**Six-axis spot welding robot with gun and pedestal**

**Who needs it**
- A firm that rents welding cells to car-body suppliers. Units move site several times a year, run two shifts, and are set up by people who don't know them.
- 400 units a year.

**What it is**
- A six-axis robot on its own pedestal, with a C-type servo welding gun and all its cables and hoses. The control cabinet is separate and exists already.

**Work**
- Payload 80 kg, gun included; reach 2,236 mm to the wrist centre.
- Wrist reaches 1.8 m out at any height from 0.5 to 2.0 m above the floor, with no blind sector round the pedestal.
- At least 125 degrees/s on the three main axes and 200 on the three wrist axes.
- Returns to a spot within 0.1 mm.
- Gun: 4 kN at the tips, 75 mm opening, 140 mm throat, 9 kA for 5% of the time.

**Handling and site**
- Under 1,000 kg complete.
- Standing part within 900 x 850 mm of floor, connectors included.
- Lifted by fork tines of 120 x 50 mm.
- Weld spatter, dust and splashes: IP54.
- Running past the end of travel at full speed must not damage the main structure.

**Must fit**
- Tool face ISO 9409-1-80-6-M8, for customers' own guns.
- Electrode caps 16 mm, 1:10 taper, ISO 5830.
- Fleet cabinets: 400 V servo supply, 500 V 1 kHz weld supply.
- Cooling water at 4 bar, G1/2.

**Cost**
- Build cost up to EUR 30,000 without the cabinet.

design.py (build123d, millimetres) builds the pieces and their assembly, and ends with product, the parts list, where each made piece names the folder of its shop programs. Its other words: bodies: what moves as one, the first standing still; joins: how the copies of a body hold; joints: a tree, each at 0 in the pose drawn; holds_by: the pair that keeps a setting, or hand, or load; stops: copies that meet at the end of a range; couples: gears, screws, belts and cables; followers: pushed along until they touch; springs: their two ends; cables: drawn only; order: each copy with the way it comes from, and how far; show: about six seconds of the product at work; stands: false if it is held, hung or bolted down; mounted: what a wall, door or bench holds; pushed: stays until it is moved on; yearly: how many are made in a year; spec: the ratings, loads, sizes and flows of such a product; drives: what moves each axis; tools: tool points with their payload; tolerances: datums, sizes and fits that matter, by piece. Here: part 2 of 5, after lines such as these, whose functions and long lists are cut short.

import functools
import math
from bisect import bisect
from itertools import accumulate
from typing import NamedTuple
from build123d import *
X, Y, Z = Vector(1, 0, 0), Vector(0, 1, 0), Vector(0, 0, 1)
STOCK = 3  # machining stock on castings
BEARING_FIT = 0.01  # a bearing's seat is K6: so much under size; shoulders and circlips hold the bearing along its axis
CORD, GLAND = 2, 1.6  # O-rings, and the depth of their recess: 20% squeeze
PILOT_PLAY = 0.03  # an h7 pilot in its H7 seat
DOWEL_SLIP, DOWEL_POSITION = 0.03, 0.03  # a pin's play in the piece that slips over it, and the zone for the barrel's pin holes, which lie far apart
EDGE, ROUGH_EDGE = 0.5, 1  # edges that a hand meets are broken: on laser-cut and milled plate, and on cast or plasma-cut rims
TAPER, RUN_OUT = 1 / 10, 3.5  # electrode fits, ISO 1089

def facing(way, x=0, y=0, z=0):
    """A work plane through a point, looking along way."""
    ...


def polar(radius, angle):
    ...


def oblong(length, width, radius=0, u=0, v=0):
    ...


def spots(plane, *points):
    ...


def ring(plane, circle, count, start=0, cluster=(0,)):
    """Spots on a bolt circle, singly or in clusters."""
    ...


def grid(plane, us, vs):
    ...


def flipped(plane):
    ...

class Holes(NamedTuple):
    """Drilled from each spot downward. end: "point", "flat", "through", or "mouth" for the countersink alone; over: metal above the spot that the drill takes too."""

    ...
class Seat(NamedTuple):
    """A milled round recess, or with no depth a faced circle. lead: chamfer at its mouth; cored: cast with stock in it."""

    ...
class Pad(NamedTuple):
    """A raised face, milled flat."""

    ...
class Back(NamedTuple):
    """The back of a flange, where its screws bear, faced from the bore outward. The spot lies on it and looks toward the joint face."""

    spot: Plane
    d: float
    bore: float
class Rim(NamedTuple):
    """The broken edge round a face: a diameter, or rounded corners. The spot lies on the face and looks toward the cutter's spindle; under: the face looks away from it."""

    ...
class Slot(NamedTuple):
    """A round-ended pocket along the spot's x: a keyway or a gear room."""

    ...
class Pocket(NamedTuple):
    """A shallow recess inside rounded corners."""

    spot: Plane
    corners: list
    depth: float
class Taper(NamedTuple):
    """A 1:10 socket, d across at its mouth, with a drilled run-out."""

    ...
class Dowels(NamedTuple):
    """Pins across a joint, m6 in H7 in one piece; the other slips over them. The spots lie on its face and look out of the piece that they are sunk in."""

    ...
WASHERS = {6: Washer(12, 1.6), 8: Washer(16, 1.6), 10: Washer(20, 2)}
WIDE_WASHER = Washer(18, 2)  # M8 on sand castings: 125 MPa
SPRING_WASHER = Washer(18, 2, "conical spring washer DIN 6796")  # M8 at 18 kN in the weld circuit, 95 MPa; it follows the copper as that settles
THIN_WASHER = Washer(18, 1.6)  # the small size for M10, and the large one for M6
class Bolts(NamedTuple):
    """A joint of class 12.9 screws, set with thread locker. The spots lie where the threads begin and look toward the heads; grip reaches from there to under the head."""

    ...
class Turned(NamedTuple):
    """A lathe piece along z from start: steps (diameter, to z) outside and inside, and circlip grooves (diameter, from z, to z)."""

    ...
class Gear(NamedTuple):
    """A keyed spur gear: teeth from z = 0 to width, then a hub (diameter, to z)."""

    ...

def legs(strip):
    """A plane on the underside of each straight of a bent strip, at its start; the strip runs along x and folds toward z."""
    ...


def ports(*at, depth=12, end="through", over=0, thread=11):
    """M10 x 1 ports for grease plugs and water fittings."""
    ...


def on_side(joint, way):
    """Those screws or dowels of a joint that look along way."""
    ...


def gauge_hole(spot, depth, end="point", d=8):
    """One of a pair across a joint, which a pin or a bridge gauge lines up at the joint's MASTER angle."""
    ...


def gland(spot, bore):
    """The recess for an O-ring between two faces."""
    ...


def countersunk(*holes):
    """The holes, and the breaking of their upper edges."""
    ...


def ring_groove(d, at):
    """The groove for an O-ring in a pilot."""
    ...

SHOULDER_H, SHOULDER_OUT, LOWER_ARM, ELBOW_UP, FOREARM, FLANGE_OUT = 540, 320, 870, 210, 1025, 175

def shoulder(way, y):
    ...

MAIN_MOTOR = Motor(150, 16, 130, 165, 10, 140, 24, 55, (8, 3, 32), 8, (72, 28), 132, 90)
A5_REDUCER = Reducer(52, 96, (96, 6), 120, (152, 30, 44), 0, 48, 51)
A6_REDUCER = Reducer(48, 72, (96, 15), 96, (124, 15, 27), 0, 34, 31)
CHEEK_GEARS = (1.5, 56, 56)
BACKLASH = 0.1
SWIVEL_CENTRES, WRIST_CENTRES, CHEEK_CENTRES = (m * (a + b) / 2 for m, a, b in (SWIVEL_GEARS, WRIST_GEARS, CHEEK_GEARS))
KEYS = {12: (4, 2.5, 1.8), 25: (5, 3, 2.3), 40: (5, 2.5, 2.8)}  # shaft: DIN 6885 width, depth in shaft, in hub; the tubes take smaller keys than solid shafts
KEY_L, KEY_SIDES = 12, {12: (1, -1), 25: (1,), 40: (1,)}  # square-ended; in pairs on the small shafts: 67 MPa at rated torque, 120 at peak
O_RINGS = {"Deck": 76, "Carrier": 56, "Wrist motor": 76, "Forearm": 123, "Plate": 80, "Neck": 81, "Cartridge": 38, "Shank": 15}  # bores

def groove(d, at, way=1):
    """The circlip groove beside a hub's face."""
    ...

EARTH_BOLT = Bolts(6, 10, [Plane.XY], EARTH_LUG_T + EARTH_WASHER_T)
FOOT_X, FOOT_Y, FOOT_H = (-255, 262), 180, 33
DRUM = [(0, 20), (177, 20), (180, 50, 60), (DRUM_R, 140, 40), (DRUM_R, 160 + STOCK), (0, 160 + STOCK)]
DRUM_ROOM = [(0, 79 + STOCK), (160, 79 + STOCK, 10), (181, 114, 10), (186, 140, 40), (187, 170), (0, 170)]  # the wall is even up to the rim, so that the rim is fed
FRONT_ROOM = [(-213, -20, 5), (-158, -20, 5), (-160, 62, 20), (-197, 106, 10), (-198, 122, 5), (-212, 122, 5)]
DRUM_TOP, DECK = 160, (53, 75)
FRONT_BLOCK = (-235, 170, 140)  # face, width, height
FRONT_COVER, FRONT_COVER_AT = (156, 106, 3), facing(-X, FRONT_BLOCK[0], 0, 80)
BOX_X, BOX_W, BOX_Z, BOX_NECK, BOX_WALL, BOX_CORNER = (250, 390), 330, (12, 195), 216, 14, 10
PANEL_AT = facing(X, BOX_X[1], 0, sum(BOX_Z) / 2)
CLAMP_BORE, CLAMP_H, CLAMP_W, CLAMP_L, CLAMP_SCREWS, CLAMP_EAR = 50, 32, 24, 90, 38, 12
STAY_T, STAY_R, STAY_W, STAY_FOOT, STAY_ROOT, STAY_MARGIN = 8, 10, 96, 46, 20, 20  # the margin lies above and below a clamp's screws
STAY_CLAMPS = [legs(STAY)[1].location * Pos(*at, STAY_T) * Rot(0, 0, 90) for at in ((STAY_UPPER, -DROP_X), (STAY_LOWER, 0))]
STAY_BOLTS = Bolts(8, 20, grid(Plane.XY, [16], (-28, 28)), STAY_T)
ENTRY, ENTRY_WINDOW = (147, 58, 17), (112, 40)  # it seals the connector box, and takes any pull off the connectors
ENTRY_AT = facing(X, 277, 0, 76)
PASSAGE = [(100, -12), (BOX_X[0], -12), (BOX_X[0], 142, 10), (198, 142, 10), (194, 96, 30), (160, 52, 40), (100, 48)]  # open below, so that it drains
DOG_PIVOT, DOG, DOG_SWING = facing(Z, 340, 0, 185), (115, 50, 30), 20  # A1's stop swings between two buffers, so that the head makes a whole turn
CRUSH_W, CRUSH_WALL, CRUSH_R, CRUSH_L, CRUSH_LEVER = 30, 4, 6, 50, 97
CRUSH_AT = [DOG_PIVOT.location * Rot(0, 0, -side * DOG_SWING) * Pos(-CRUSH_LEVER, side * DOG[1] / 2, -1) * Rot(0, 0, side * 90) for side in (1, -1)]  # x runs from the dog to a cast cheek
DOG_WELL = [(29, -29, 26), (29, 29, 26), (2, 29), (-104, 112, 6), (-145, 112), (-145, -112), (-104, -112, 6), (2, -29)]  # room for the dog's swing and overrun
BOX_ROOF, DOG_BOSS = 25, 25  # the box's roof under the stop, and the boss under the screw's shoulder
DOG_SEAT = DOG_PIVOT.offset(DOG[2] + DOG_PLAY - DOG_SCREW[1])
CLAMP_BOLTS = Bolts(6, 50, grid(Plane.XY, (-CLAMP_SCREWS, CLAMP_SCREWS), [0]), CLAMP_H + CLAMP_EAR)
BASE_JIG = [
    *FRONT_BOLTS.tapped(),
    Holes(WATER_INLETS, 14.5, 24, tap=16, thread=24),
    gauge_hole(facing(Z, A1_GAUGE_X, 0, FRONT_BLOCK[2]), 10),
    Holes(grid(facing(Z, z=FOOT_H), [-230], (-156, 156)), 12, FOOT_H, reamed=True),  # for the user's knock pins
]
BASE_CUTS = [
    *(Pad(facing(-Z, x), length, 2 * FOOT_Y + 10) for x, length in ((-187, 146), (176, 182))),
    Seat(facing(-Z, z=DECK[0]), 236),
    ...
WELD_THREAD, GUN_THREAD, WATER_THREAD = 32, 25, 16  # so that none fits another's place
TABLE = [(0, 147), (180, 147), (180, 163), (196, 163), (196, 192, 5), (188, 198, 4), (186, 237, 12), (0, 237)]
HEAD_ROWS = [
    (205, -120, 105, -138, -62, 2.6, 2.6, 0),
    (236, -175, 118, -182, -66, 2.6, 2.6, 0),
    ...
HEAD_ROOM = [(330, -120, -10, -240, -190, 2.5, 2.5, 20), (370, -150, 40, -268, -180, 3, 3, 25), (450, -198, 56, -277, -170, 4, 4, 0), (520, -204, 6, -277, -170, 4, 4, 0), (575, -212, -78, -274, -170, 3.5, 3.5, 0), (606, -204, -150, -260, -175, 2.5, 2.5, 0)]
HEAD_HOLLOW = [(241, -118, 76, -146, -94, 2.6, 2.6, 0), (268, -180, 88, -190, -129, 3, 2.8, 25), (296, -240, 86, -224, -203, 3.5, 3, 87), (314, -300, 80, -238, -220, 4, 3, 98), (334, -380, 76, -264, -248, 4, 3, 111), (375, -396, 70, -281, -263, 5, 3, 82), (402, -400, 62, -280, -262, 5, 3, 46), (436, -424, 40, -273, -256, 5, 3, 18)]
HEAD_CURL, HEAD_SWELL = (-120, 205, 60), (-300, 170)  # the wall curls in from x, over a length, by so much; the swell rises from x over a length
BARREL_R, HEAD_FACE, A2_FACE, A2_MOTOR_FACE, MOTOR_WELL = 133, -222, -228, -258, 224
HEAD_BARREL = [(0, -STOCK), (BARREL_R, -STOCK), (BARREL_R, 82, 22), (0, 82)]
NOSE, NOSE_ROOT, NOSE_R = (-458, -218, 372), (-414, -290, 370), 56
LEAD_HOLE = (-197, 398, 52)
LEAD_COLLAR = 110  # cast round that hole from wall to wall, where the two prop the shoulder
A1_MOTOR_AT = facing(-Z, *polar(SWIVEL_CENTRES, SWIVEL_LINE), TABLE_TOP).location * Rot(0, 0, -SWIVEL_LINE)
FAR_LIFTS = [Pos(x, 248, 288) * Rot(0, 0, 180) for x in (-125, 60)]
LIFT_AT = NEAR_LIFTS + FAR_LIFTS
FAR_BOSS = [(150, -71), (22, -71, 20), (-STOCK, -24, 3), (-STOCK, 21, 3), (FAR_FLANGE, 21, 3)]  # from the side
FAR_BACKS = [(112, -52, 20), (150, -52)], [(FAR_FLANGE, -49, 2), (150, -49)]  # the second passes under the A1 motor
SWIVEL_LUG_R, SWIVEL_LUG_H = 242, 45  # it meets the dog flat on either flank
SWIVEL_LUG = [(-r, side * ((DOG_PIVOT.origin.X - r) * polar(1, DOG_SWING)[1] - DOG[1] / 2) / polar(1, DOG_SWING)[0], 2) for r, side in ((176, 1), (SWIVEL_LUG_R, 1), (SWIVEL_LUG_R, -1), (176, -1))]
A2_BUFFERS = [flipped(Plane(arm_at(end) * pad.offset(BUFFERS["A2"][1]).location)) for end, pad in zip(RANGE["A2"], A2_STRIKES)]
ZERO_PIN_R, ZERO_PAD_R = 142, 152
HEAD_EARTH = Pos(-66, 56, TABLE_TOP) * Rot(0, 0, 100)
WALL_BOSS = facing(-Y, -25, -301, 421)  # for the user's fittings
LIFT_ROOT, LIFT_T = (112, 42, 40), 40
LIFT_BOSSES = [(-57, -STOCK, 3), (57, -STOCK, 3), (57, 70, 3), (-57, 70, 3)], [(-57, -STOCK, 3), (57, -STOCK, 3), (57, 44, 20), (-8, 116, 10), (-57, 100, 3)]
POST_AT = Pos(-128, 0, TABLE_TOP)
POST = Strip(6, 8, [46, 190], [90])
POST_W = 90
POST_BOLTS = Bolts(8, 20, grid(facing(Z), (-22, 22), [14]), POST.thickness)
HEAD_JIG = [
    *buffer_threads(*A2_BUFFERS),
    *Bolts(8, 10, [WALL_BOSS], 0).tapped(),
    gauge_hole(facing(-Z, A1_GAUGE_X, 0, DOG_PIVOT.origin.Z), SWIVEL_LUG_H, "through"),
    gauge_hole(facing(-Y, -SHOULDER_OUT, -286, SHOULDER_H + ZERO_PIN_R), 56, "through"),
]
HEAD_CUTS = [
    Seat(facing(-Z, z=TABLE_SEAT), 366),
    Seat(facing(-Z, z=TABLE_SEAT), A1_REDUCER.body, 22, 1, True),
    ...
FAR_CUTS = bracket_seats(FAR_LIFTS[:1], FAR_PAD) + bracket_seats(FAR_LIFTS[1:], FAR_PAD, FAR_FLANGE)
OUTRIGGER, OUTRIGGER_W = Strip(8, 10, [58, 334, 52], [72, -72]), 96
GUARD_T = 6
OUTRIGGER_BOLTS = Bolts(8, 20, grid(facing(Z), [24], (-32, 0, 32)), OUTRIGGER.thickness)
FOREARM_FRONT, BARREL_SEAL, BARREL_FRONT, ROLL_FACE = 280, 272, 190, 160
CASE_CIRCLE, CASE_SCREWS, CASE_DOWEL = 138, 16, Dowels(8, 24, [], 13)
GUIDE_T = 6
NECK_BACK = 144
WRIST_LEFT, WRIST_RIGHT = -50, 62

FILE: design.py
FORK_BEARING, BEND_SEAL_W = (40, 68, 9), 6  # 16008: with the A5 reducer it takes the tool's side moment; its lip seal lies outside it
FORK_SHOULDER, BEVEL_ROOM_FLOOR = 62, -31  # the bore and the back of that bearing's shoulder
NECK_SEAL, NECK_LUG = 156, facing(Z, 151, 0, 70)
BEARING_SLEEVE = Turned(46, [(65.96, 156), (79.96, 163.9)], [(47 - BEARING_FIT, 74), (42, 78), (37, NECK_SEAL), (40, 163.9)], inner_grooves=[groove(47, 50, -1)])
A5_AT = facing(Y, y=106).location
CHEEK_Y, CHEEK_R, CHEEK_COVER = (64, 130), 88, (124, 2)
CHEEK_WELL = (98, 11)  # under the cover, for the carrier's screws: diameter, depth
CHEEK_TAIL = [(-30, -80), (-134, -48, 10), (-134, 48, 10), (-30, 80)]
GEAR_CASE = [(54, -30, 14), (54, 30, 14), (26, 60, 20), (-60, 65, 60), (-114, 55, 20), (-140, 26, 14), (-140, -26, 14), (-114, -55, 20), (-60, -65, 60), (26, -60, 20)]
GEAR_CASE_Y, GEAR_FLOOR, GEAR_COVER_T = (-96, -54), -72, 8
NOSE_FACE, A6_FACE = -134, -161
BEND_NOSE = [(0, 56), (12, 56, 6), (30, 72, 20), (60, 102, 20), (63, -NOSE_FACE + STOCK), (0, -NOSE_FACE + STOCK)]
A6_AT = facing(-X, A6_FACE).location
SPINDLE_AT = [facing(-Y, x).location for x in (0, -CHEEK_CENTRES)]
SPINDLE = Turned(11, [(12, 36), (15, 68), (12, 95)], [], [groove(12, 14, -1), groove(12, 92)], chamfer=0.4)
SPINDLE_KEYS = (21, 85)
TRANSFER_GEAR = Gear(*CHEEK_GEARS[:2], 11, 12, KEYS[12][::2], (20, 16))
CARTRIDGE_RING, BEND_BEARING = 60, -WRIST_LEFT - BEND_SEAL_W - FORK_BEARING[2]  # from the wrist centre
CARTRIDGE = Turned(28, [(39.99, 50), (41.96, 72), (62, 76)], [(28 - BEARING_FIT, 36), (24, 68), (28 - BEARING_FIT, 76)], [ring_groove(42, CARTRIDGE_RING)])  # its journal is ground g5, and slides into the bearing
FLANGE_PILOT = (56, 4)  # the recess in A6's carrier
TOOL_FLANGE = Turned(0.5 - FLANGE_PILOT[1], [(FLANGE_PILOT[0] - PILOT_PLAY, 0), (100, FLANGE_OUT + A6_FACE)], [(40, 7), (50, FLANGE_OUT + A6_FACE)])  # ISO 9409-1-80-6-M8
FLANGE_DOWEL = Dowels(8, 30, [facing(-X, A6_FACE, 40)], 8)  # from the carrier through the flange into the tool
CHEEK_DOWELS = Dowels(10, 30, grid(facing(-Y, y=CHEEK_Y[0]), [-98], (-41, 41)), 16)  # they line up the fork's two bearings and carry A5's torque
CHEEK_COVER_AT = facing(Y, y=CHEEK_Y[1]).location

WRIST_BOLTS = Bolts(8, 30, ring(facing(-X, ROLL_FACE), 103, 10, 0), ROLL_FACE - NECK_BACK + WASHERS[8].thick, WASHERS[8])
A5_CASE_BOLTS = Bolts(6, 25, ring(facing(Y, y=WRIST_RIGHT), CASE_CIRCLE, CASE_SCREWS, 180 / CASE_SCREWS), 14)
A5_DOWELS = CASE_DOWEL._replace(spots=ring(facing(Y, y=WRIST_RIGHT), CASE_CIRCLE, 2))
A5_CARRIER_BOLTS = Bolts(8, 30, ring(Plane(A5_AT), 76, 12, 15), CHEEK_Y[1] - CHEEK_WELL[1] - A5_AT.position.Y + WIDE_WASHER.thick, WIDE_WASHER)
CHEEK_BOLTS = Bolts(10, 30, spots(facing(Y, y=CHEEK_Y[0]), (-101, -22), (-99, 0), (-101, 22), (-120, -35), (-120, 35)), 14.6, THIN_WASHER)
CHEEK_COVER_BOLTS = Bolts(4, 8, ring(facing(Y, y=CHEEK_Y[1]), 110, 4, 45), CHEEK_COVER[1])
CARTRIDGE_BOLTS = Bolts(4, 12, ring(facing(Z, z=-GEAR_FLOOR), 51, 3, 90), 4)
GEAR_COVER_BOLTS = Bolts(5, 12, [s for x, z in ((42, 31), (-42, 55), (-126, 31)) for s in grid(facing(-Y, y=GEAR_CASE_Y[0]), [x], (-z, z))], 3)
A6_CASE_BOLTS = Bolts(5, 25, ring(facing(-X, NOSE_FACE), 111, 12, 15), 12)
FLANGE_BOLTS = Bolts(8, 16, ring(Plane(A6_AT), 80, 6, 0)[1:], 5)
WRIST_PORTS = ports(*(facing(Z * way, 0, -10, 47 * way) for way in (-1, 1)), depth=13)
NOSE_PORTS = ports(*(facing(Z * way, -104, 0, 61 * way) for way in (-1, 1)), depth=40, thread=15)
GEAR_ROOM = 90
COVER_SPIGOT = (GEAR_ROOM - 0.2, 82, 2.5)  # outside, inside, height: the O-ring is stretched on it, and it is the groove's inner wall
WRIST_JIG = [*WRIST_PORTS, gauge_hole(NECK_LUG, 10, d=6), gauge_hole(facing(Z, 0, 53, 78), 10, d=6)]
BEND_JIG = [*NOSE_PORTS, gauge_hole(facing(Z, -126, 0, 63), 9, d=6)]
CHEEK_JIG = [gauge_hole(facing(Z, 0, 74, CHEEK_R), 10, "through", 6)]
FLANGE_JIG = [gauge_hole(facing(-Y, 0, -50, 7), 4, d=6)]
WRIST_CUTS = [
    Seat(facing(Y, y=WRIST_RIGHT), 162),
    Seat(facing(Y, y=WRIST_RIGHT), A5_REDUCER.body, 9, 1),
    Seat(facing(-Y, y=WRIST_LEFT), 98),
    Seat(facing(-Y, y=WRIST_LEFT), FORK_BEARING[1] - BEARING_FIT, -WRIST_LEFT - BEND_BEARING, 0.5),
    Seat(facing(-Y, y=-BEND_BEARING), FORK_SHOULDER, 8, over=0),
    Seat(facing(X, ROLL_FACE), 126),
    gland(facing(X, ROLL_FACE), O_RINGS["Neck"]),
    Seat(facing(X, ROLL_FACE - GLAND), 80, 4 - GLAND, 0.3, over=0),
    Seat(facing(X, ROLL_FACE - 4), 66, 96, 1, over=0),
    Back(facing(X, NECK_BACK), 120, 86),
    *WRIST_BOLTS.from_below(),
    *A5_CASE_BOLTS.tapped(),
    *A5_DOWELS.under(),
    *WRIST_JIG,
]
BEND_CUTS = [
    Pad(facing(Y, -112, CHEEK_Y[0]), 60, 118),
    Pad(facing(-Y, -43, GEAR_CASE_Y[0]), 204, 140),
    Slot(facing(-Y, -CHEEK_CENTRES / 2, GEAR_CASE_Y[0]), CHEEK_CENTRES + GEAR_ROOM, GEAR_ROOM, GEAR_FLOOR - GEAR_CASE_Y[0]),
    Slot(facing(-Y, -CHEEK_CENTRES / 2, GEAR_CASE_Y[0]), CHEEK_CENTRES + GEAR_ROOM + 5, GEAR_ROOM + 5, GLAND),
    Seat(facing(-Y, 0, GEAR_FLOOR), 42, 22, 0.5, over=0),
    Seat(facing(-Y, -CHEEK_CENTRES, GEAR_FLOOR), 42, 64, 0.5, over=0),
    Seat(facing(-X, NOSE_FACE), 130, over=8),
    Seat(facing(-X, NOSE_FACE), A6_REDUCER.body, 22, 1, True),
    Seat(facing(-X, NOSE_FACE + 22), 44, 32, over=0),
    *CHEEK_BOLTS.tapped(),
    *CARTRIDGE_BOLTS.moved(*SPINDLE_AT).tapped(),
    *GEAR_COVER_BOLTS.tapped(),
    *A6_CASE_BOLTS.tapped(),
    *CHEEK_DOWELS.over(),
    *BEND_JIG,
]
CHEEK_CUTS = [
    Pad(facing(-Y, -24, CHEEK_Y[0]), 236, 186),
    Seat(facing(-Y, y=103), A5_REDUCER.carrier, 3, 0.5, over=0),
    Seat(facing(Y, y=CHEEK_Y[1]), 170),
    Seat(facing(Y, y=CHEEK_Y[1]), *CHEEK_WELL, cored=True),
    *A5_CARRIER_BOLTS.clear(),
    *CHEEK_BOLTS.clear(sunk=32),
    *CHEEK_COVER_BOLTS.tapped(),
    *CHEEK_DOWELS.under(),
    *CHEEK_JIG,
]
GEAR_COVER_AT = facing(-Y, y=GEAR_CASE_Y[0]).location
COVER_PORTS = grid(facing(Z, z=GEAR_COVER_T), [-CHEEK_CENTRES / 2], (-30, 30))
SPIGOT_END = facing(-Z, -CHEEK_CENTRES / 2, 0, -COVER_SPIGOT[2])
GEAR_COVER_CUTS = [Slot(SPIGOT_END, CHEEK_CENTRES + COVER_SPIGOT[1], *COVER_SPIGOT[1:]), *GEAR_COVER_BOLTS.seen(GEAR_COVER_AT).clear(sunk=5), *ports(*COVER_PORTS, depth=GEAR_COVER_T)]

# ---------------------------------------------------------------- dress pack

GUIDE = [(-178, -128, 6), (-148, -128, 6), (-148, -88, 6), (112, -88, 6), (112, -128, 6), (142, -128, 6), (142, -33, 6), (62, -33, 6), (62, 30, 10), (-110, 30, 20), (-130, 60, 10), (-200, 60, 10), (-200, 10, 10), (-178, 10, 6)]
GUIDE_SLOTS = [(-45, -66, 130, 12), (-45, -38, 140, 20), (-85, 0, 60, 20), (62, -64, 60, 14)]
GUIDE_HOLES = [(-133, -49), (-136, 2), (-122, -22)]  # spare
GUIDE_CLAMPS = [Pos(x, -80, GUIDE_T) * Rot(0, 0, 90) for x in (-163, 127)]
HOSE_D, SPRING_SEAT = 44, 5
HOSE_RIB = [(HOSE_D + 1, 0), (HOSE_D - 2, 4), (HOSE_D + 1, 15)]  # snaps into a corrugation
TAKE_UP = 150  # hose that the wrist may draw out against the spring
SPRING_COLLAR = Turned(-TAKE_UP - CLAMP_W - 6, [(54, 0), (62, SPRING_SEAT), (51.5, 15)], HOSE_RIB, [(CLAMP_BORE - 0.3, -TAKE_UP - CLAMP_W, 0)], chamfer=1)  # it goes with the hose, and slides in the rear clamp
TRUMPET_END = -CLAMP_W - 26
TRUMPET = [(56, TRUMPET_END + 3), (HOSE_D + 1, -CLAMP_W)]  # the flared mouth, over which hose and lines bend
HOSE_BUSH = Turned(TRUMPET_END, SPRING_COLLAR.outside[1:], [*TRUMPET, (HOSE_D + 1, 15)], [(CLAMP_BORE - 0.1, -CLAMP_W - 0.1, 0), (56, TRUMPET_END + 12, -CLAMP_W - 5)], chamfer=1, cones=(-CLAMP_W,))
HOSE_ANCHOR = HOSE_BUSH._replace(inside=TRUMPET + HOSE_RIB)
HOSE_RING = Turned(-15, [(50, 15)], [(HOSE_D, -2), (HOSE_D - 4, 2), (HOSE_D, 15)], [(48, -1, 1)], chamfer=1)  # its rib lies in a corrugation
HOSE_RING_AT = Pos(112, -7, 674) * Rot(0, 116, 0)  # on the loop behind the elbow
SPRING = (4, 60, 12, 290)  # wire, outside, coils, free length: 35 to 195 N, guided by the hose inside it
ROLLER_AT = Pos(-184, 26, GUIDE_T)
ROLLER_BEARINGS = (CLAMP_H - 12, CLAMP_H + 4)  # two 6001, tight in the roller and sliding on its axle
ROLLER = Turned(CLAMP_H - 22, [(110, CLAMP_H + 22)], [(27.98, ROLLER_BEARINGS[0] + 8), (24, ROLLER_BEARINGS[1]), (27.98, CLAMP_H + 22)], cove=(90, CLAMP_H, HOSE_D / 2 + 1))
ROLLER_AXLE = Turned(0, [(24, 8), (15, ROLLER_BEARINGS[0]), (11.99, ROLLER_BEARINGS[1] + 12)], [], [groove(12, ROLLER_BEARINGS[1] + 8)])
ROLLER_BOLT = Bolts(8, 16, [flipped(Plane(ROLLER_AT))], GUIDE_T)
AXLE_CUTS = ROLLER_BOLT.seen(ROLLER_AT).tapped()
BULKHEADS = [(135, -22, WELD_THREAD), (135, 24, GUN_THREAD), (200, -20, WATER_THREAD), (200, 20, WATER_THREAD)]  # up the outrigger's leg, across; both weld cores share one hole
BULKHEAD_ENDS = (14, 24)  # how far a connector or coupling stands out behind its wall, and before it
BOX_L, BOX_H, HEAD_BOX_W, ELBOW_BOX_W = 90, 50, 90, 130  # junction boxes
PLUG_DEPTH = 10
PLUGS = {  # each duty has a size of its own, so that no power lead fits an encoder's socket
    "Power plug": Turned(-PLUG_DEPTH, [(22, 0), (26, 16), (23, 36)]),  # M23: A1 to A3
    "Straight plug": Turned(-PLUG_DEPTH, [(16, 0), (21, 14), (18, 30)]),  # M17: A4 to A6
    "Encoder plug": Turned(-PLUG_DEPTH, [(12, 0), (16, 12), (14, 26)]),  # M12
    "Signal plug": Turned(-PLUG_DEPTH, [(26, 0), (31, 16), (26, 38)]),  # M27: the encoders' trunks
}
HOOD, HOOD_INSERT, HOOD_GLAND = (73, 43, 52), oblong(64, 34, 3), (30, 72)  # the power trunks' plug, size 10 B: the elbow's takes 12 phases, 5 brake cores and earth
HEAD_SOCKETS = {  # the plug, and its place on the box
    "shoulder power": ("Trunk plug", facing(X, BOX_L / 2, 0, BOX_H / 2)),
    "shoulder encoders": ("Signal plug", facing(Z, 18, -18, BOX_H)),
    "A1 power": ("Power plug", facing(Z, -16, 20, BOX_H)),
    "A1 encoder": ("Encoder plug", facing(Z, 22, 22, BOX_H)),
    "A2 power": ("Power plug", facing(-Y, 15, -HEAD_BOX_W / 2, BOX_H / 2)),
    "A2 encoder": ("Encoder plug", facing(-Y, -20, -HEAD_BOX_W / 2, BOX_H / 2)),
}
POWER_ROW, ENCODER_ROW = 20, -20
ELBOW_SOCKETS = {
    "elbow power": ("Trunk plug", facing(Y, 0, ELBOW_BOX_W / 2, BOX_H / 2)),
    "elbow encoders": ("Signal plug", facing(Z, ENCODER_ROW, 40, BOX_H)),
    "A3 power": ("Power plug", facing(Z, POWER_ROW, -36, BOX_H)),
    **{f"{axis} power": ("Straight plug", facing(Z, POWER_ROW, v, BOX_H)) for axis, v in (("A4", 2), ("A5", 40))},
    **{f"{axis} encoder": ("Encoder plug", facing(Z, ENCODER_ROW, v, BOX_H)) for axis, v in (("A3", -48), ("A4", -22), ("A5", 4))},
    "A6 power": ("Straight plug", facing(-Y, POWER_ROW, -ELBOW_BOX_W / 2, BOX_H / 2)),
    "A6 encoder": ("Encoder plug", facing(-Y, ENCODER_ROW, -ELBOW_BOX_W / 2, BOX_H / 2)),
}
HEAD_BOX_BOLTS, ELBOW_BOX_BOLTS = (Bolts(5, 60, spots(Plane.XY, *oblong(BOX_L - 14, width - 14)), BOX_H) for width in (HEAD_BOX_W, ELBOW_BOX_W))
SPRING_FITTED = GUIDE_CLAMPS[1].position.X - GUIDE_CLAMPS[0].position.X - CLAMP_W - 2 * SPRING_SEAT
GUIDE_THREADS = [*CLAMP_BOLTS.moved(*GUIDE_CLAMPS).tapped(GUIDE_T)]
BULKHEAD_AT = spots(legs(OUTRIGGER)[1].offset(OUTRIGGER.thickness), *(at[:2] for at in BULKHEADS))
OUTRIGGER_EARTH = legs(OUTRIGGER)[1].location * Pos(30, -22, OUTRIGGER.thickness)
OUTRIGGER_CLAMP = legs(OUTRIGGER)[2].location * Pos(32, 0, OUTRIGGER.thickness) * Rot(0, 0, 90)
OUTRIGGER_CUTS = [*OUTRIGGER_BOLTS.clear(), *EARTH_BOLT.moved(OUTRIGGER_EARTH).tapped(OUTRIGGER.thickness), *CLAMP_BOLTS.moved(OUTRIGGER_CLAMP).tapped(OUTRIGGER.thickness)]
POST_CLAMP, POST_BOX = legs(POST)[1].location * Pos(140, 0, POST.thickness), legs(POST)[1].location * Pos(52, 0, 0) * Rot(180, 0, 0)

STAY_CUTS = [*STAY_BOLTS.clear(), *CLAMP_BOLTS.moved(*STAY_CLAMPS).tapped(STAY_T)]
POST_CUTS = [*POST_BOLTS.seen(Rot(0, 0, 90)).clear(), *CLAMP_BOLTS.moved(POST_CLAMP).tapped(POST.thickness), *HEAD_BOX_BOLTS.moved(POST_BOX).tapped(POST.thickness)]
GUARD_CLAMP, GUARD_BOX = Pos(250, 80, GUARD_T), Pos(254, -30, 0) * Rot(180, 0, 0)
GUARD_THREADS = [*CLAMP_BOLTS.moved(GUARD_CLAMP).tapped(GUARD_T), *ELBOW_BOX_BOLTS.moved(GUARD_BOX).tapped(GUARD_T)]

# ---------------------------------------------------------------- gun, in the flange's frame

ADAPTER = Turned(-5, [(49.97, 0), (120, 12), (150, 69)], [(36, 69)], chamfer=1)
ADAPTER_AT = facing(-X, -FLANGE_OUT).location
GUN_HALF, FRAME_T, HANGER_T = 58, 14, 16
FRAME_OUT = GUN_HALF + FRAME_T
GUN_BACK, BACK_PLATE = -FLANGE_OUT - 69, (2 * FRAME_OUT, 138, 20)
HANGER_X, HANGER_R, BOSS_D, HANGER_WINDOW = -558, 69, 74, (-372, 0, 130, 44)
FRAME_REAR = -445
JAW_IN, JAW_OUT, JAW_SINK, FRAME_R, BOSS_SINK = 22, 38, 6, 10, 3  # the frames' front ends, which grip the fixed arm
OUTER_RAMP, INNER_RAMP = ((-662, FRAME_OUT), (-700, JAW_OUT)), ((-668, JAW_IN), (-654, GUN_HALF))  # ridge and foot; between them the frame is solid: 115 MPa in its throat at 4.5 kN
FRAME_POCKET = [(-642, 138, 8), (-608, 136, 30), (-586, 102, 40), (-586, 66, 8), (-612, 46, 8), (-624, 92, 30)]
FRAME_OUTLINE = [(FRAME_REAR, -88, 6), (FRAME_REAR, 96, 12), (-550, 96, 20), (-590, 160, 50), (-860, 160, 10), (-878, 146, 6), (-878, 90, 6), (-866, 80, 6), (-642, 80, 20), (-636, 20, 40), (-636, -40, 20), (-646, -124, 8), (-606, -120, 15), (-572, -90, 30)]
TRANSFORMER = (-590, -436, 30, 172)  # x, x, z, z
ROD_Z, ROD_D, GUIDE_ROD_D, GUIDE_ROD_Y, STROKE = -77, 28, 16, 34, (-8, 80)  # new caps meet at -8; the actuator has 12 more for their wear and the frame's spring
ACTUATOR = (-640, -400, ROD_Z - 34, ROD_Z + 40)
YOKE_X, YOKE_T = -748, 18
GUIDE_ROD_SEAT = 5  # the rods stand so deep in H7 seats, bored in one holding with the ram's
YOKE = [(-48, -20, 8), (48, -20, 8), (48, 14, 8), (22, 36, 6), (-22, 36, 6), (-48, 14, 8)]
HOLDER_X, HOLDER_NOSE, COPPER_T, ARM_CHAMFER = YOKE_X - YOKE_T - 2, -848, 40, 2.5
HOLDER = [(HOLDER_X, -99), (-812, -99, 4), (-824, -92, 7), (HOLDER_NOSE, -92, 3), (HOLDER_NOSE, -62, 3), (-824, -62, 7), (-812, -44, 7), (-812, -24, 3), (HOLDER_X, -24)]
CAP_L, TIP_X, CAP_D, TAPER_GAP = 20, -942, 16, 1.5  # the weld force seats the tapers, and a wedge in the gap frees them
CAP_SEAT = Taper(facing(X, TIP_X - CAP_L, 0, ROD_Z), 12, 10)
SHANK_SEAT, SHANK_L, SEATED = Taper(facing(-X, HOLDER_NOSE, 0, ROD_Z), 16, 20), 66, 0.03
SHANK = Turned(
    -19,
    [*((SHANK_SEAT.d + SEATED + TAPER * z, z) for z in (-18, 2)), (20, 16), (CAP_D, SHANK_L)],
    [(8, SHANK_L - CAP_SEAT.drilled().depth), (CAP_SEAT.drilled().d, SHANK_L - CAP_SEAT.depth), (CAP_SEAT.d, SHANK_L)],
    chamfer=0.3,
    cones=(2, SHANK_L),
)
BENT_SHANK = (28, 10, 42, 12, 80)  # tube, wall, bend radius, straights at the cap and in the arm: 180 MPa at 4.5 kN
SHANK_SLIM = 0  # from this height on it tapers to the cap
SHANK_END = ROD_Z + BENT_SHANK[2] + BENT_SHANK[4]
COOLING_TUBE = (5, 4, 7.7, 3.5)  # outside, bore, reach into the cap and past the inlet: water goes to the cap in it and back round it
TUBE_SEAT = COOLING_TUBE[0] - 0.3
LEG_X = TIP_X - CAP_L - BENT_SHANK[3] - BENT_SHANK[2]
ARM_TOP, LEG_END = 144, 8
FIXED_ARM = [(-750, 86, 3), (-750, ARM_TOP, 3), (-1012, ARM_TOP, 6), (-1046, 120, 6), (-1046, LEG_END, 3), (-996, LEG_END, 3), (-990, 94, 14), (-890, 94, 10), (-880, 86, 10)]
ARM_RELIEF, ARM_RELIEF_DEPTH = oblong(116, 38, 7, -940, 99), 2  # a shallow step along the inner half of either flank
LUGS = [(-642, 118, ARM_TOP), (-732, 66, 88)]  # the transformer's terminals: front, z, z
LINK, LINK_HUMP = (-800, -598, 12), (-698, 46, 30, 24)  # ends, thickness; the hump lets the frames spring: middle, half width, height, radius

ADAPTER_BOLTS = Bolts(8, 30, ring(Plane(ADAPTER_AT), 80, 6, 30), 19, WASHERS[8])
BACK_BOLTS = Bolts(10, 40, ring(facing(-X, GUN_BACK), 116, 4, 45), BACK_PLATE[2] + WASHERS[10].thick, WASHERS[10])
HANGER_END_BOLTS = Bolts(8, 35, [s for way in (-1, 1) for s in grid(facing(Y * way, GUN_BACK - 10, way * FRAME_OUT), [0], (-58, -20, 20, 58))], HANGER_T + WASHERS[8].thick, WASHERS[8])
HANGER_BOLTS = Bolts(8, 20, [s for way in (-1, 1) for s in ring(facing(Y * way, HANGER_X, way * FRAME_OUT), 112, 8, 22.5)], HANGER_T / 2, WASHERS[8])
BOSS_BOLTS = Bolts(5, 20, [s for way in (-1, 1) for s in grid(facing(Y * way, HANGER_X, way * (FRAME_OUT - BOSS_SINK)), [0], (-18, 18))], 12)
TRANSFORMER_BOLTS = Bolts(10, 25, [facing(Y * way, x, way * GUN_HALF, 82) for way in (-1, 1) for x in (-462, -564)], FRAME_T / 2 + WASHERS[10].thick, WASHERS[10])
ACTUATOR_BOLTS = Bolts(8, 25, [facing(Y * way, x, way * GUN_HALF, z) for way in (-1, 1) for x, z in ((-462, -76), (-622, -100))], FRAME_T / 2 + WASHERS[8].thick, WASHERS[8])
ARM_BOLTS = Bolts(10, 80, spots(facing(-Y, y=JAW_OUT - JAW_SINK), (-860, 130), (-860, 99), (-821, 99), (-782, 99)), 66)
ARM_DOWELS = Dowels(12, 60, [facing(Y * way, x, way * COPPER_T / 2, z) for way in (-1, 1) for x, z in ((-838, 124), (-764, 111))], COPPER_T + 10)  # two ceramic pins, through the arm into both frames, carry the weld force: 6 kN at each end
HOLDER_PORTS = [facing(Y * way, x, way * COPPER_T / 2, ROD_Z) for way, x in ((-1, -800), (1, -818))]  # inlet, return
LEG_PORTS = [facing(Y, LEG_X, COPPER_T / 2, z) for z in (74, 55)]  # inlet, return
YOKE_BOLTS = Bolts(8, 30, grid(facing(-X, YOKE_X - GUIDE_ROD_SEAT, 0, ROD_Z), (-GUIDE_ROD_Y, GUIDE_ROD_Y), [0]), YOKE_T - GUIDE_ROD_SEAT + WASHERS[8].thick, WASHERS[8])
ROD_SPIGOT = (20, 17)  # the rod's shoulder pushes the yoke, and a cross screw draws it back
ROD_BOLT = Bolts(6, 25, [facing(-Z, YOKE_X - YOKE_T / 2, 0, ROD_Z - ROD_SPIGOT[0] / 2)], 10)
BUSH_FLANGE = 3
HOLDER_BOLTS = Bolts(6, 40, grid(facing(X, HOLDER_X, 0, ROD_Z + 24), (-11, 11), [0]), YOKE_T + 2 + BUSH_FLANGE + THIN_WASHER.thick, THIN_WASHER)
HOLDER_DOWELS = Dowels(6, 20, grid(facing(X, HOLDER_X, 0, ROD_Z - 12), (-13, 13), [0]), 10)  # ceramic
BACK_DOWELS = Dowels(8, 24, ring(facing(-X, GUN_BACK), 116, 2, 90), 13)
FRAME_DOWELS = Dowels(8, 20, [facing(Y * way, HANGER_X + 90, way * FRAME_OUT) for way in (-1, 1)], 11)
END_DOWELS = Dowels(8, 28, [s for way in (-1, 1) for s in grid(facing(Y * way, GUN_BACK - 10, way * FRAME_OUT), [0], (-39, 39))], 12)  # drawn for a change of gun
LEG_BOLTS = Bolts(6, 35, grid(facing(-Y, -1036, 1), [0], (17, 44)), COPPER_T / 2 + 1)
BUS_BOLTS = Bolts(8, 30, grid(facing(Z, z=ARM_TOP), (-790, -765, -630, -610), [0]), LINK[2] + SPRING_WASHER.thick, SPRING_WASHER)
SHUNT_T, SHUNT_LUG, SHUNT_BEND = 10, 28, -680
SHUNT_AT = [facing(Z, -795, 0, HOLDER[-1][1]).location, facing(-Z, -718, 0, LUGS[1][1]).location]
LEG_SLIT = (63, 2, -1059, 36)  # saw, width, its centre's x and last z
SHUNT_BOLTS = Bolts(8, 25, grid(Plane.XY, [0], (-10, 10)), SHUNT_T + SPRING_WASHER.thick, SPRING_WASHER).moved(*SHUNT_AT)
YOKE_AT = facing(X, YOKE_X - YOKE_T, 0, ROD_Z)
HANGER_AT = [Plane((HANGER_X, way * FRAME_OUT, 0), x_dir=X, z_dir=Y * way).location for way in (-1, 1)]
GUN_CLAMP = Pos(245, 45, HANGER_T)  # on the far hanger, across the tool's axis, so that the hose winds on either way
ADAPTER_CUTS = [*ADAPTER_BOLTS.seen(ADAPTER_AT).clear(sunk=ADAPTER.outside[-1][1] - ADAPTER_BOLTS.face), *BACK_BOLTS.seen(ADAPTER_AT).tapped(), *BACK_DOWELS.seen(ADAPTER_AT).under(), Holes([facing(-Z, 40)], FLANGE_DOWEL.d + DOWEL_SLIP, 11, "point", reamed=True)]
FLANGE_CUTS = [*FLANGE_BOLTS.seen(A6_AT).clear(sunk=9), *ADAPTER_BOLTS.seen(A6_AT).tapped(14), Holes([facing(Z, 40, 0, 14)], 8, 14, reamed=True), *FLANGE_JIG]
BOSS = Turned(-BOSS_SINK, [(BOSS_D - 0.06, HANGER_T + 1)], chamfer=0.5)
BOSS_CUTS = BOSS_BOLTS.some(0, 2).seen(HANGER_AT[0]).clear(sunk=8)
GUIDE_ROD = Turned(0, [(GUIDE_ROD_D - 0.01, 175)])  # h6 shafting
GUIDE_ROD_CUTS = YOKE_BOLTS._replace(spots=[facing(-Z)]).tapped()
HANGER = [(-HANGER_R, -HANGER_R, HANGER_R - 1), (GUN_BACK - HANGER_X, -HANGER_R, 3), (GUN_BACK - HANGER_X, HANGER_R, 3), (-HANGER_R, HANGER_R, HANGER_R - 1)]
HOOD_GLANDS = [(-34, 148), (0, 148), (34, 148), (-30, 106), (6, 106)]
BACK_CUTS = [*BACK_BOLTS.clear(), Holes([facing(-X, GUN_BACK - BACK_PLATE[2])], 25, BACK_PLATE[2]), *HANGER_END_BOLTS.tapped(), *BACK_DOWELS.over(BACK_PLATE[2]), *END_DOWELS.under()]
HANGER_SLOT = Slot(facing(Z, HANGER_WINDOW[0] - HANGER_X, HANGER_WINDOW[1], HANGER_T), *HANGER_WINDOW[2:], HANGER_T + 0.5)
HANGER_HOLES = [Holes(grid(facing(Z, z=HANGER_T), us, (-v, v)), d, HANGER_T) for us, v, d in (((46, 61), 57, 10), ((88, 106, 124, 153), 60, 6.6), ((138, 178), 48, 6.6))]  # for the user's fittings
HANGER_CUTS = [
    Seat(facing(Z, z=HANGER_T), BOSS_D, HANGER_T + 0.5, 0.5, over=0),
    HANGER_SLOT,
    *countersunk(*HANGER_BOLTS.some(0, 8).seen(HANGER_AT[0]).sunk(HANGER_T - HANGER_BOLTS.face)),
    *HANGER_BOLTS.some(0, 8).seen(HANGER_AT[0]).clear(),
    *HANGER_END_BOLTS.some(0, 4).seen(HANGER_AT[0]).clear(),
    *CLAMP_BOLTS.moved(GUN_CLAMP).tapped(HANGER_T),
    *on_side(FRAME_DOWELS, -Y).seen(HANGER_AT[0]).over(),
    *on_side(END_DOWELS, -Y).seen(HANGER_AT[0]).over(HANGER_T),
    *countersunk(*HANGER_HOLES),
    *(Holes([flipped(s.offset(-HANGER_T)) for s in holes.spots], holes.d, EDGE, "mouth") for holes in HANGER_HOLES),
]
YOKE_CUTS = [*(Seat(flipped(s).offset(GUIDE_ROD_SEAT), GUIDE_ROD_D, GUIDE_ROD_SEAT, 0.3, over=0) for s in YOKE_BOLTS.spots), *YOKE_BOLTS.clear(), Seat(YOKE_AT.offset(YOKE_T), ROD_SPIGOT[0], YOKE_T + 0.5, 0.5, over=0), *ROD_BOLT.clear(bottom=-2), Holes([s.offset(YOKE_T + 2) for s in HOLDER_BOLTS.spots], 8, YOKE_T), Holes([s.offset(YOKE_T + 2) for s in HOLDER_DOWELS.spots], HOLDER_DOWELS.d + DOWEL_SLIP, YOKE_T, reamed=True)]
HOLDER_CUTS = [Holes([facing(-X, HOLDER_NOSE, 0, ROD_Z)], 8, 32, "point"), Holes([facing(-X, HOLDER_NOSE + 32, 0, ROD_Z)], TUBE_SEAT, 15, "point"), SHANK_SEAT, *HOLDER_DOWELS.under(), *HOLDER_BOLTS.tapped(), *SHUNT_BOLTS.some(0, 2).tapped(), *ports(*HOLDER_PORTS, depth=COPPER_T / 2 + 5, end="point")]
FIXED_ARM_CUTS = [
    Holes([s.offset(52) for s in ARM_BOLTS.spots], 14, COPPER_T),
    *on_side(ARM_DOWELS, -Y).under(COPPER_T),
    *(Pocket(facing(Y * way, y=way * COPPER_T / 2), [(x, -way * z, radius) for x, z, radius in ARM_RELIEF], ARM_RELIEF_DEPTH) for way in (-1, 1)),
    Seat(facing(-Z, LEG_X, 0, LEG_END), BENT_SHANK[0], SHANK_END - LEG_END, 0.5, over=0),
    gland(facing(-Z, LEG_X, 0, SHANK_END), O_RINGS["Shank"]),
    Holes([facing(-Z, LEG_X, 0, SHANK_END)], 8, 12, "point"),
    Holes([facing(-Z, LEG_X, 0, SHANK_END)], TUBE_SEAT, 27, "point"),
    *LEG_BOLTS.clear(bottom=LEG_SLIT[1]),
    *LEG_BOLTS.tapped(COPPER_T / 2 - 1),
    *BUS_BOLTS.some(0, 2).tapped(),
    *ports(*LEG_PORTS, depth=COPPER_T / 2 + 5, end="point"),
]
BACK_BLOCK = (facing(-X, GUN_BACK), oblong(*BACK_PLATE[:2]), BACK_PLATE[2], BACK_CUTS)
YOKE_BLOCK = (YOKE_AT, YOKE, YOKE_T, YOKE_CUTS)
HOLDER_BLOCK = (facing(-Y, y=COPPER_T / 2), HOLDER, COPPER_T, HOLDER_CUTS)
ARM_BLOCK = (facing(-Y, y=COPPER_T / 2), FIXED_ARM, COPPER_T, FIXED_ARM_CUTS)


# ---------------------------------------------------------------- modelling helpers, called inside a BuildPart


def outline(points, plane=Plane.XY):
    """A sketch through corners (u, v), or (u, v, radius) where they are rounded."""
    with BuildSketch(plane) as sketch:
        with BuildLine():
            Polyline(*(p[:2] for p in points), close=True)
        make_face()
        for u, v, radius in (p for p in points if len(p) == 3):
            fillet(sketch.vertices().sort_by_distance((u, v, 0))[0], radius)
    return sketch.sketch


def prism(plane, points, height, edge=0):
    solid = extrude(outline(points, plane), height, dir=plane.z_dir, mode=Mode.PRIVATE).solid()
    return solid.fillet(edge, [e for f in solid.faces().filter_by(plane) for e in f.edges()]) if edge else solid


def slab(plane, points, height, mode=Mode.ADD, edge=0):
    add(prism(plane, points, height, edge), mode=mode)


def spun(plane, points, mode=Mode.ADD):
    """Revolves corners (radius, height) about the plane's normal."""
    revolve(outline(points, Plane(plane.origin, x_dir=plane.x_dir, z_dir=-plane.y_dir)), Axis(plane.origin, plane.z_dir), mode=mode)


def rod(plane, d, low, high):
    return Solid.make_cylinder(d / 2, high - low, plane.offset(low))


def tube(d, bore, low, high, mode=Mode.ADD):
    spun(Plane.XY, [(bore / 2, low), (d / 2, low), (d / 2, high), (bore / 2, high)], mode)


def cut(*solids):
    add(list(solids), mode=Mode.SUBTRACT)


def hexagon(flats):
    return [polar(flats / math.sqrt(3), 60 * k) for k in range(6)]


def removed(feature):
    """The solids that a machined feature takes away."""
    with BuildPart() as room:
        if isinstance(feature, Holes) and feature.end == "mouth":
            r = feature.d / 2 + feature.depth
            spun(Plane.XY, [(0, 0), (r, 0), (r - 2 * feature.depth, -2 * feature.depth), (0, -2 * feature.depth)])
        elif isinstance(feature, Holes):
            r, depth = feature.d / 2, feature.depth
            top = [(0, feature.over), (max(r, feature.tap / 2), feature.over)]
            thread = [(feature.tap / 2, -feature.thread), (r, -feature.thread)] if feature.tap else []
            foot = [(r, -depth), (0, -depth - (r * math.tan(math.radians(20)) if feature.end == "point" else 0))]
            spun(Plane.XY, top + (thread[:1] + foot[1:] if feature.tap and feature.thread == depth else thread + foot))
        elif isinstance(feature, Seat):
            r, lead = feature.d / 2, feature.lead
            mouth = [(r + lead, feature.over)] * bool(feature.over) + [(r + lead, 0), (r, -lead)] if lead else [(r, feature.over)]
            spun(Plane.XY, [(0, feature.over), *mouth, (r, -feature.depth), (0, -feature.depth)])
        elif isinstance(feature, Pad):
            slab(Plane.XY, oblong(feature.length, feature.width, 10), feature.over)
        elif isinstance(feature, Back):
            tube(feature.d + 2, feature.bore, -2 * STOCK, 0)
        elif isinstance(feature, Rim):
            inward = Z if feature.under else -Z
            with BuildSketch() as edge:
                Circle(feature.d / 2) if feature.d else add(outline(feature.corners))
            extrude(offset(edge.sketch, feature.size, mode=Mode.PRIVATE), feature.size, dir=inward)
            kept = extrude(edge.sketch, 2 * feature.size, dir=inward, mode=Mode.PRIVATE).solid()
            cut(kept.chamfer(feature.size, None, kept.faces().sort_by(Axis((0, 0, 0), inward))[0].edges()))
        elif isinstance(feature, Pocket):
            slab(Plane.XY.offset(-feature.depth), feature.corners, feature.depth)
        elif isinstance(feature, Taper):
            r, depth = feature.drilled().d / 2, feature.drilled().depth
            spun(Plane.XY, [(0, 0), (feature.d / 2, 0), (r, -feature.depth), (r, -depth), (0, -depth - r * math.tan(math.radians(20)))])
        else:
            with BuildSketch():
                SlotOverall(feature.length, feature.width)
            extrude(amount=-feature.depth)
    return [room.part.solid().moved(s.location) for s in (feature.spots if isinstance(feature, Holes) else [feature.spot])]


def machine(features):
    cut(*(solid for feature in features for solid in removed(feature)))


def contour(piece, inside=False):
    """The corners (radius, z) of a lathe piece's outside or bore, with a chamfer on every edge."""
    steps, sign, c = (piece.inside, -1, piece.chamfer) if inside else (piece.outside, 1, piece.chamfer)
    points, z = [], piece.start
    for k, (d, to) in enumerate(steps):
        r, slope = d / 2, (d - steps[k - 1][0]) / 2 / (to - z) * (to in piece.cones)
        low, high = (min(c, sign * (d - steps[n][0]) / 4) * (steps[max(k, n)][1] not in piece.cones) if 0 <= n < len(steps) else c for n in (k - 1, k + 1))
        points += [] if slope else [(r - sign * low, z), (r, z + low)] if low > 0 else [(r, z)]
        points += [(r - slope * high, to - high), (r - sign * high, to)] if high > 0 else [(r, to)]
        z = to
    return list(dict.fromkeys(points)) or [(0, piece.start), (0, piece.outside[-1][1])]


def turn(piece):
    spun(Plane.XY, contour(piece) + contour(piece, True)[::-1])
    for d, low, high in piece.grooves:
        tube(2 * d, d, low, high, Mode.SUBTRACT)
    for d, low, high in piece.inner_grooves:
        cut(rod(Plane.XY, d, low, high))
    if piece.cove:
        d, z, radius = piece.cove
        cut(Solid.make_torus(d / 2 + radius, radius, Plane.XY.offset(z)))


def teeth(module, count, low, high):
    """Adds a 20 degree involute wheel, with a gap on +x."""
    pitch, rad = module * count / 2, math.radians(20)
    base, root, tip = pitch * math.cos(rad), pitch - 1.25 * module, pitch + module

    def half_gap(r):
        roll = math.acos(min(base / r, 1))
        return math.degrees((math.pi * module / 2 + BACKLASH) / 2 / pitch + math.tan(roll) - roll - math.tan(rad) + rad)

    form = max(base, pitch - 0.8 * module)
    flank = [(r, half_gap(r)) for r in (form, (form + tip) / 2, tip)]
    heel = [(root, half_gap(form) - math.degrees(0.4 * module / root)), (root + 0.13 * module, half_gap(form) - math.degrees(0.11 * module / root)), flank[0]]
    with BuildSketch(Plane.XY.offset(low)) as wheel:
        with BuildLine():
            for gap in (360 * k / count for k in range(count)):
                Line(polar(root, gap - heel[0][1]), polar(root, gap + heel[0][1]))
                Line(polar(tip, gap + flank[2][1]), polar(tip, gap + 360 / count - flank[2][1]))
                for side in (-1, 1):
                    Polyline(*(polar(r, gap + side * a) for r, a in heel))
                    ThreePointArc(*(polar(r, gap + side * a) for r, a in flank))
        make_face()
    extrude(wheel.sketch, high - low, dir=Z)


def hub_keyway(bore, width, depth, low, high):
    for side in KEY_SIDES.get(bore, [1]):
        slab(Plane.XY.offset(low), oblong(bore / 2 + depth, width, u=side * (bore / 2 + depth) / 2), high - low, Mode.SUBTRACT)


def keyways(d, *at):
    width, depth, _ = KEYS[d]
    return [Slot(Plane((side * d / 2, 0, z), x_dir=Z, z_dir=X * side), KEY_L + width, width, depth) for z in at for side in KEY_SIDES[d]]


def fold(strip, width):
    t = strip.thickness
    for plane, length, angle in zip(legs(strip), strip.lengths, [*strip.angles, 0]):
        slab(plane, oblong(length, width, u=length / 2), t)
        if angle:
            end = Plane(plane.from_local_coords((length, 0, t / 2)), x_dir=Y, z_dir=plane.x_dir)
            centre = plane.from_local_coords((length, 0, strip.radius + t if angle > 0 else -strip.radius))
            revolve(outline(oblong(width, t), end), Axis(centre, -Y if angle > 0 else Y), abs(angle))


def section(row, warp):
    """The outline across x of a sculpted body: a superellipse from y0 to y1 and z0 to z1, of fullness ny and nz."""
    x, y0, y1, z0, z1, ny, nz, *more = row
    fine = [(math.cos(t) ** (2 / ny), math.sin(t) ** (2 / nz)) for t in (k * math.pi / 800 for k in range(400))] + [(0, 1)]
    run = [0, *accumulate(math.dist(a, b) for a, b in zip(fine, fine[1:]))]
    quarter = []
    for s in (run[-1] * k / 8 for k in range(8)):
        i = bisect(run, s) - 1
        quarter.append([a + (b - a) * (s - run[i]) / (run[i + 1] - run[i]) for a, b in zip(fine[i], fine[i + 1])])
    half = quarter + [(0, 1)] + [(-u, v) for u, v in quarter[:0:-1]]
    points = []
    for u, v in half + [(-u, -v) for u, v in half]:
        y = (y0 + y1 + u * (y1 - y0)) / 2
        points.append(Vector(x, y, (z0 + z1 + v * (z1 - z0)) / 2 + (warp(y, v, *more) if warp else 0)))
    whole = Edge.make_spline(points, periodic=True, parameters=list(range(len(points) + 1)))
    ways = [Vector(whole.geom_adaptor().DN(k, 1)) for k in range(0, 33, 8)]
    ways[0] += Y / 1000  # a hair of a corner at the seam, so that a loft joins quarter to quarter
    return Wire([Edge.make_spline((points * 2)[8 * k : 8 * k + 9], ways[k : k + 2], parameters=list(range(9)), scale=False) for k in range(4)])


def even(rows, count):
    """Rows at even steps, on curves that pass through the given ones and never overshoot them."""
    steps = [math.hypot(b[0] - a[0], max(abs(v - u) for u, v in zip(a[1:5], b[1:5]))) for a, b in zip(rows, rows[1:])]
    rates = [[(v - u) / h for u, v in zip(a, b)] for a, b, h in zip(rows, rows[1:], steps)]
    slopes = [rates[0], *([2 * p * q / (p + q) if p * q > 0 else 0 for p, q in zip(a, b)] for a, b in zip(rates, rates[1:])), rates[-1]]
    for i in range(count):
        s, k = i * sum(steps) / (count - 1), 0
        while k < len(steps) - 1 and s > steps[k]:
            s, k = s - steps[k], k + 1
        t, h = s / steps[k], steps[k]
        yield [(1 + 2 * t) * (1 - t) ** 2 * a + t * (1 - t) ** 2 * h * p + t * t * (3 - 2 * t) * b + t * t * (t - 1) * h * q for a, b, p, q in zip(rows[k], rows[k + 1], slopes[k], slopes[k + 1])]


def barrel_end(row, way):
    """Rows that close a body beyond row as a round barrel about y, with rounded edges."""
    x, y0, y1, z0, z1, ny, nz = row
    rows = []
    for angle in (12, 24, 36, 48, 60, 70, 78, 85):
        high, out = polar(1, angle)
        half = (y1 - y0) / 2 * (1 - out**nz) ** (1 / ny)
        rows.append((x + way * z1 * out, (y0 + y1) / 2 - half, (y0 + y1) / 2 + half, z0 * high, z1 * high, ny, 2 + (nz - 2) * high**2))
    return rows[::way]


def sculpt(plane, rows, count=28, warp=None):
    return Solid.make_loft([plane * section(row, warp) for row in even(rows, count)])


# ---------------------------------------------------------------- castings, as poured and as machined


def core_seats(features):
    for seat in features:
        if isinstance(seat, Seat) and seat.cored:
            cut(rod(seat.spot, seat.d - 2 * STOCK, STOCK - seat.depth, seat.over + 1))


def base_casting():
    box_h, box_z = BOX_Z[1] - BOX_Z[0], sum(BOX_Z) / 2
    with BuildPart() as base:
        slab(facing(Z, z=-STOCK), oblong(FOOT_X[1] - FOOT_X[0], 2 * FOOT_Y, 30, sum(FOOT_X) / 2), FOOT_H + STOCK)
        fillet(base.edges().group_by(Axis.Z)[-1], 4)
        spun(Plane.XY, DRUM)
        slab(facing(Z, z=14), oblong(100, FRONT_BLOCK[1], 8, FRONT_BLOCK[0] + 50), FRONT_BLOCK[2] - 14, edge=6)
        slab(facing(X, 130), oblong(BOX_NECK, DRUM_TOP - 22, 12, v=DRUM_TOP / 2 + 5), 130)  # neck between drum and connector box
        slab(facing(X, 212), oblong(BOX_NECK - 4, box_h - 22, 12, v=box_z - 7), 60, edge=8)
        slab(facing(X, BOX_X[0]), oblong(BOX_W, box_h, BOX_CORNER, v=box_z), BOX_X[1] - BOX_X[0] + 12, edge=8)
        slab(PANEL_AT.offset(STOCK), oblong(400, 300), 20, Mode.SUBTRACT)
        slab(facing(Y, y=-200), oblong(210, 36, 12, -15, 6), 400, Mode.SUBTRACT)  # reliefs between the four feet
        slab(facing(Z, z=-10), [(-270, -104), (FRONT_BLOCK[0], -84, 6), (FRONT_BLOCK[0], 84, 6), (-270, 104)], 60, Mode.SUBTRACT)
        spun(Plane.XY, DRUM_ROOM, Mode.SUBTRACT)
        slab(facing(-Y, y=68), FRONT_ROOM, 136, Mode.SUBTRACT, 4)
        slab(FRONT_COVER_AT.offset(-30), oblong(FRONT_COVER[0] - 48, FRONT_COVER[1] - 44, 12), 40, Mode.SUBTRACT)  # core opening
        spun(Plane.XY, [(0, -10), (140, -10), (134, DECK[0] - STOCK, 12), (31, DECK[0] - STOCK), (31, 90), (0, 90)], Mode.SUBTRACT)  # cable room
        slab(facing(-Y, y=65), PASSAGE, 130, Mode.SUBTRACT)
        slab(facing(X, 202), oblong(BOX_NECK - 44, 100, 10, v=88), 44, Mode.SUBTRACT)
        slab(facing(X, BOX_X[0] + BOX_WALL), oblong(BOX_W - 2 * BOX_WALL, box_h - BOX_WALL - BOX_ROOF, 10, v=box_z + (BOX_WALL - BOX_ROOF) / 2), 104, Mode.SUBTRACT)
        slab(PANEL_AT.offset(-30), oblong(BOX_W - 52, box_h - 50, 14), 40, Mode.SUBTRACT)
        slab(ENTRY_AT.offset(-15), oblong(ENTRY[0] + 6, ENTRY[1] + 26, 8, v=10), 15 + STOCK)
        slab(ENTRY_AT.offset(-30), oblong(*ENTRY_WINDOW, 4), 40, Mode.SUBTRACT)
        slab(DOG_PIVOT.offset(-4), DOG_WELL, DOG[2], Mode.SUBTRACT)
        add(rod(DOG_SEAT, DOG[1], -DOG_BOSS, DOG_PIVOT.origin.Z - DOG_SEAT.origin.Z + STOCK))
        for at in CRUSH_AT:  # each buffer's bed, and the cheek behind it
            slab(Plane(at).offset(-20), oblong(CRUSH_L, CRUSH_W - 4, 4, CRUSH_L / 2 + 12), 20 + STOCK)
            slab(Plane(at).offset(-12), oblong(40, CRUSH_W + 26, 4, CRUSH_L + 20 - STOCK), 12 + CRUSH_W)
    return base.part


def make_base():
    with BuildPart() as base:
        add(base_casting())
        machine(BASE_CUTS + BASE_JIG)
    return base.part


def head_warp(x, side, swell):
    """The head's wall curls in toward its rear, and its inner face swells into a buttress over the turntable."""
    rise = min(max((x - HEAD_SWELL[0]) / HEAD_SWELL[1], 0), 1)
    return HEAD_CURL[2] * (max(x - HEAD_CURL[0], 0) / HEAD_CURL[1]) ** 3 * (1 - swell * (1 + side) / 240) + swell * (1 + side) / 2 * rise**2 * (3 - 2 * rise)

def turning_head_casting():
    upright = Plane((0, 0, 0), x_dir=Z, z_dir=Y)
    lead = facing(Y, LEAD_HOLE[0], 0, LEAD_HOLE[1])
    with BuildPart() as head:
        spun(Plane.XY, TABLE)
        spun(shoulder(-Y, HEAD_FACE), HEAD_BARREL)
        nose = Solid.make_loft([Wire.make_circle(r, facing(Y, *at)) for r, at in ((NOSE_R - 2, NOSE_ROOT), (NOSE_R, Vector(NOSE) + (-2, STOCK, 0)))])
        add(nose.fillet(22, nose.edges().sort_by(Axis.Y)[:1]))
        slab(facing(Z, -SHOULDER_OUT, -258, SHOULDER_H + 120), oblong(30, 56, 5), ZERO_PAD_R - 120, edge=3)
        slab(Plane(A1_MOTOR_AT).offset(-STOCK), oblong(MAIN_MOTOR.flange, MAIN_MOTOR.flange, 22), 25)
        slab(Plane(POST_AT).offset(-20), oblong(POST_W, 56, 8, v=28), 20 + STOCK)
        for at, plan in zip(LIFT_AT, LIFT_BOSSES):
            slab(Plane(at).offset(-LIFT_ROOT[2] / 2), plan, LIFT_ROOT[2], edge=2.5)
        for at, back in zip(FAR_LIFTS, FAR_BACKS):
            slab(Plane(at * facing(X, -LIFT_ROOT[0] / 2).location), FAR_BOSS + back, LIFT_ROOT[0])
        slab(facing(Z, z=DOG_PIVOT.origin.Z), SWIVEL_LUG, SWIVEL_LUG_H)
        spun(A2_BUFFERS[0], [(0, 0), (28, 0, 2), (32, -96, 6), (0, -96)])
        slab(flipped(A2_BUFFERS[1]), oblong(112, 54, 20, -29), 84, edge=2)
        add([rod(Plane(HEAD_EARTH), 22, -10, STOCK), rod(WALL_BOSS, 22, -12, 0)])
        rooms = sculpt(upright, HEAD_ROOM, 22, head_warp), Solid.make_loft([upright * section(row, head_warp) for row in HEAD_HOLLOW], ruled=True)
        room, hollow = (core - rod(lead, LEAD_COLLAR, -320, -100) for core in rooms)
        add(sculpt(upright, HEAD_ROWS, 24, head_warp) - room - hollow)
        cut(*(prism(Plane(Rot(0, 0, 22.5 * k)).offset(200), oblong(50, 26, 12, 180), 22) for k in (7, *range(9, 18))))  # pockets over the reducer's screws
        spun(shoulder(-Y, A2_MOTOR_FACE), [(0, STOCK), (MOTOR_WELL / 2 - 3, STOCK, 5), (MOTOR_WELL / 2, 41, 5), (MOTOR_WELL / 2 + 8, 50), (0, 50)], Mode.SUBTRACT)
        slab(Plane(LIFT_AT[0] * facing(-Y, y=-STOCK).location), oblong(LIFT_ROOT[0] + 12, LIFT_ROOT[2] + 8, 12), 60, Mode.SUBTRACT)
        slab(facing(-Y, *NOSE).offset(-10), oblong(28, 64, 13, 28), 58, Mode.SUBTRACT, 5)  # under the cap
        cut(rod(lead, LEAD_HOLE[2], -320, -100))
        core_seats(HEAD_CUTS)
        spun(Plane.XY, [(0, 160), (140, 160), (138, 206, 6), (34, 206), (34, 250), (0, 250)], Mode.SUBTRACT)  # gear room
    return head.part


def make_turning_head():
    with BuildPart() as head:
        add(turning_head_casting())
        machine(HEAD_CUTS + FAR_CUTS + HEAD_JIG)
    return head.part
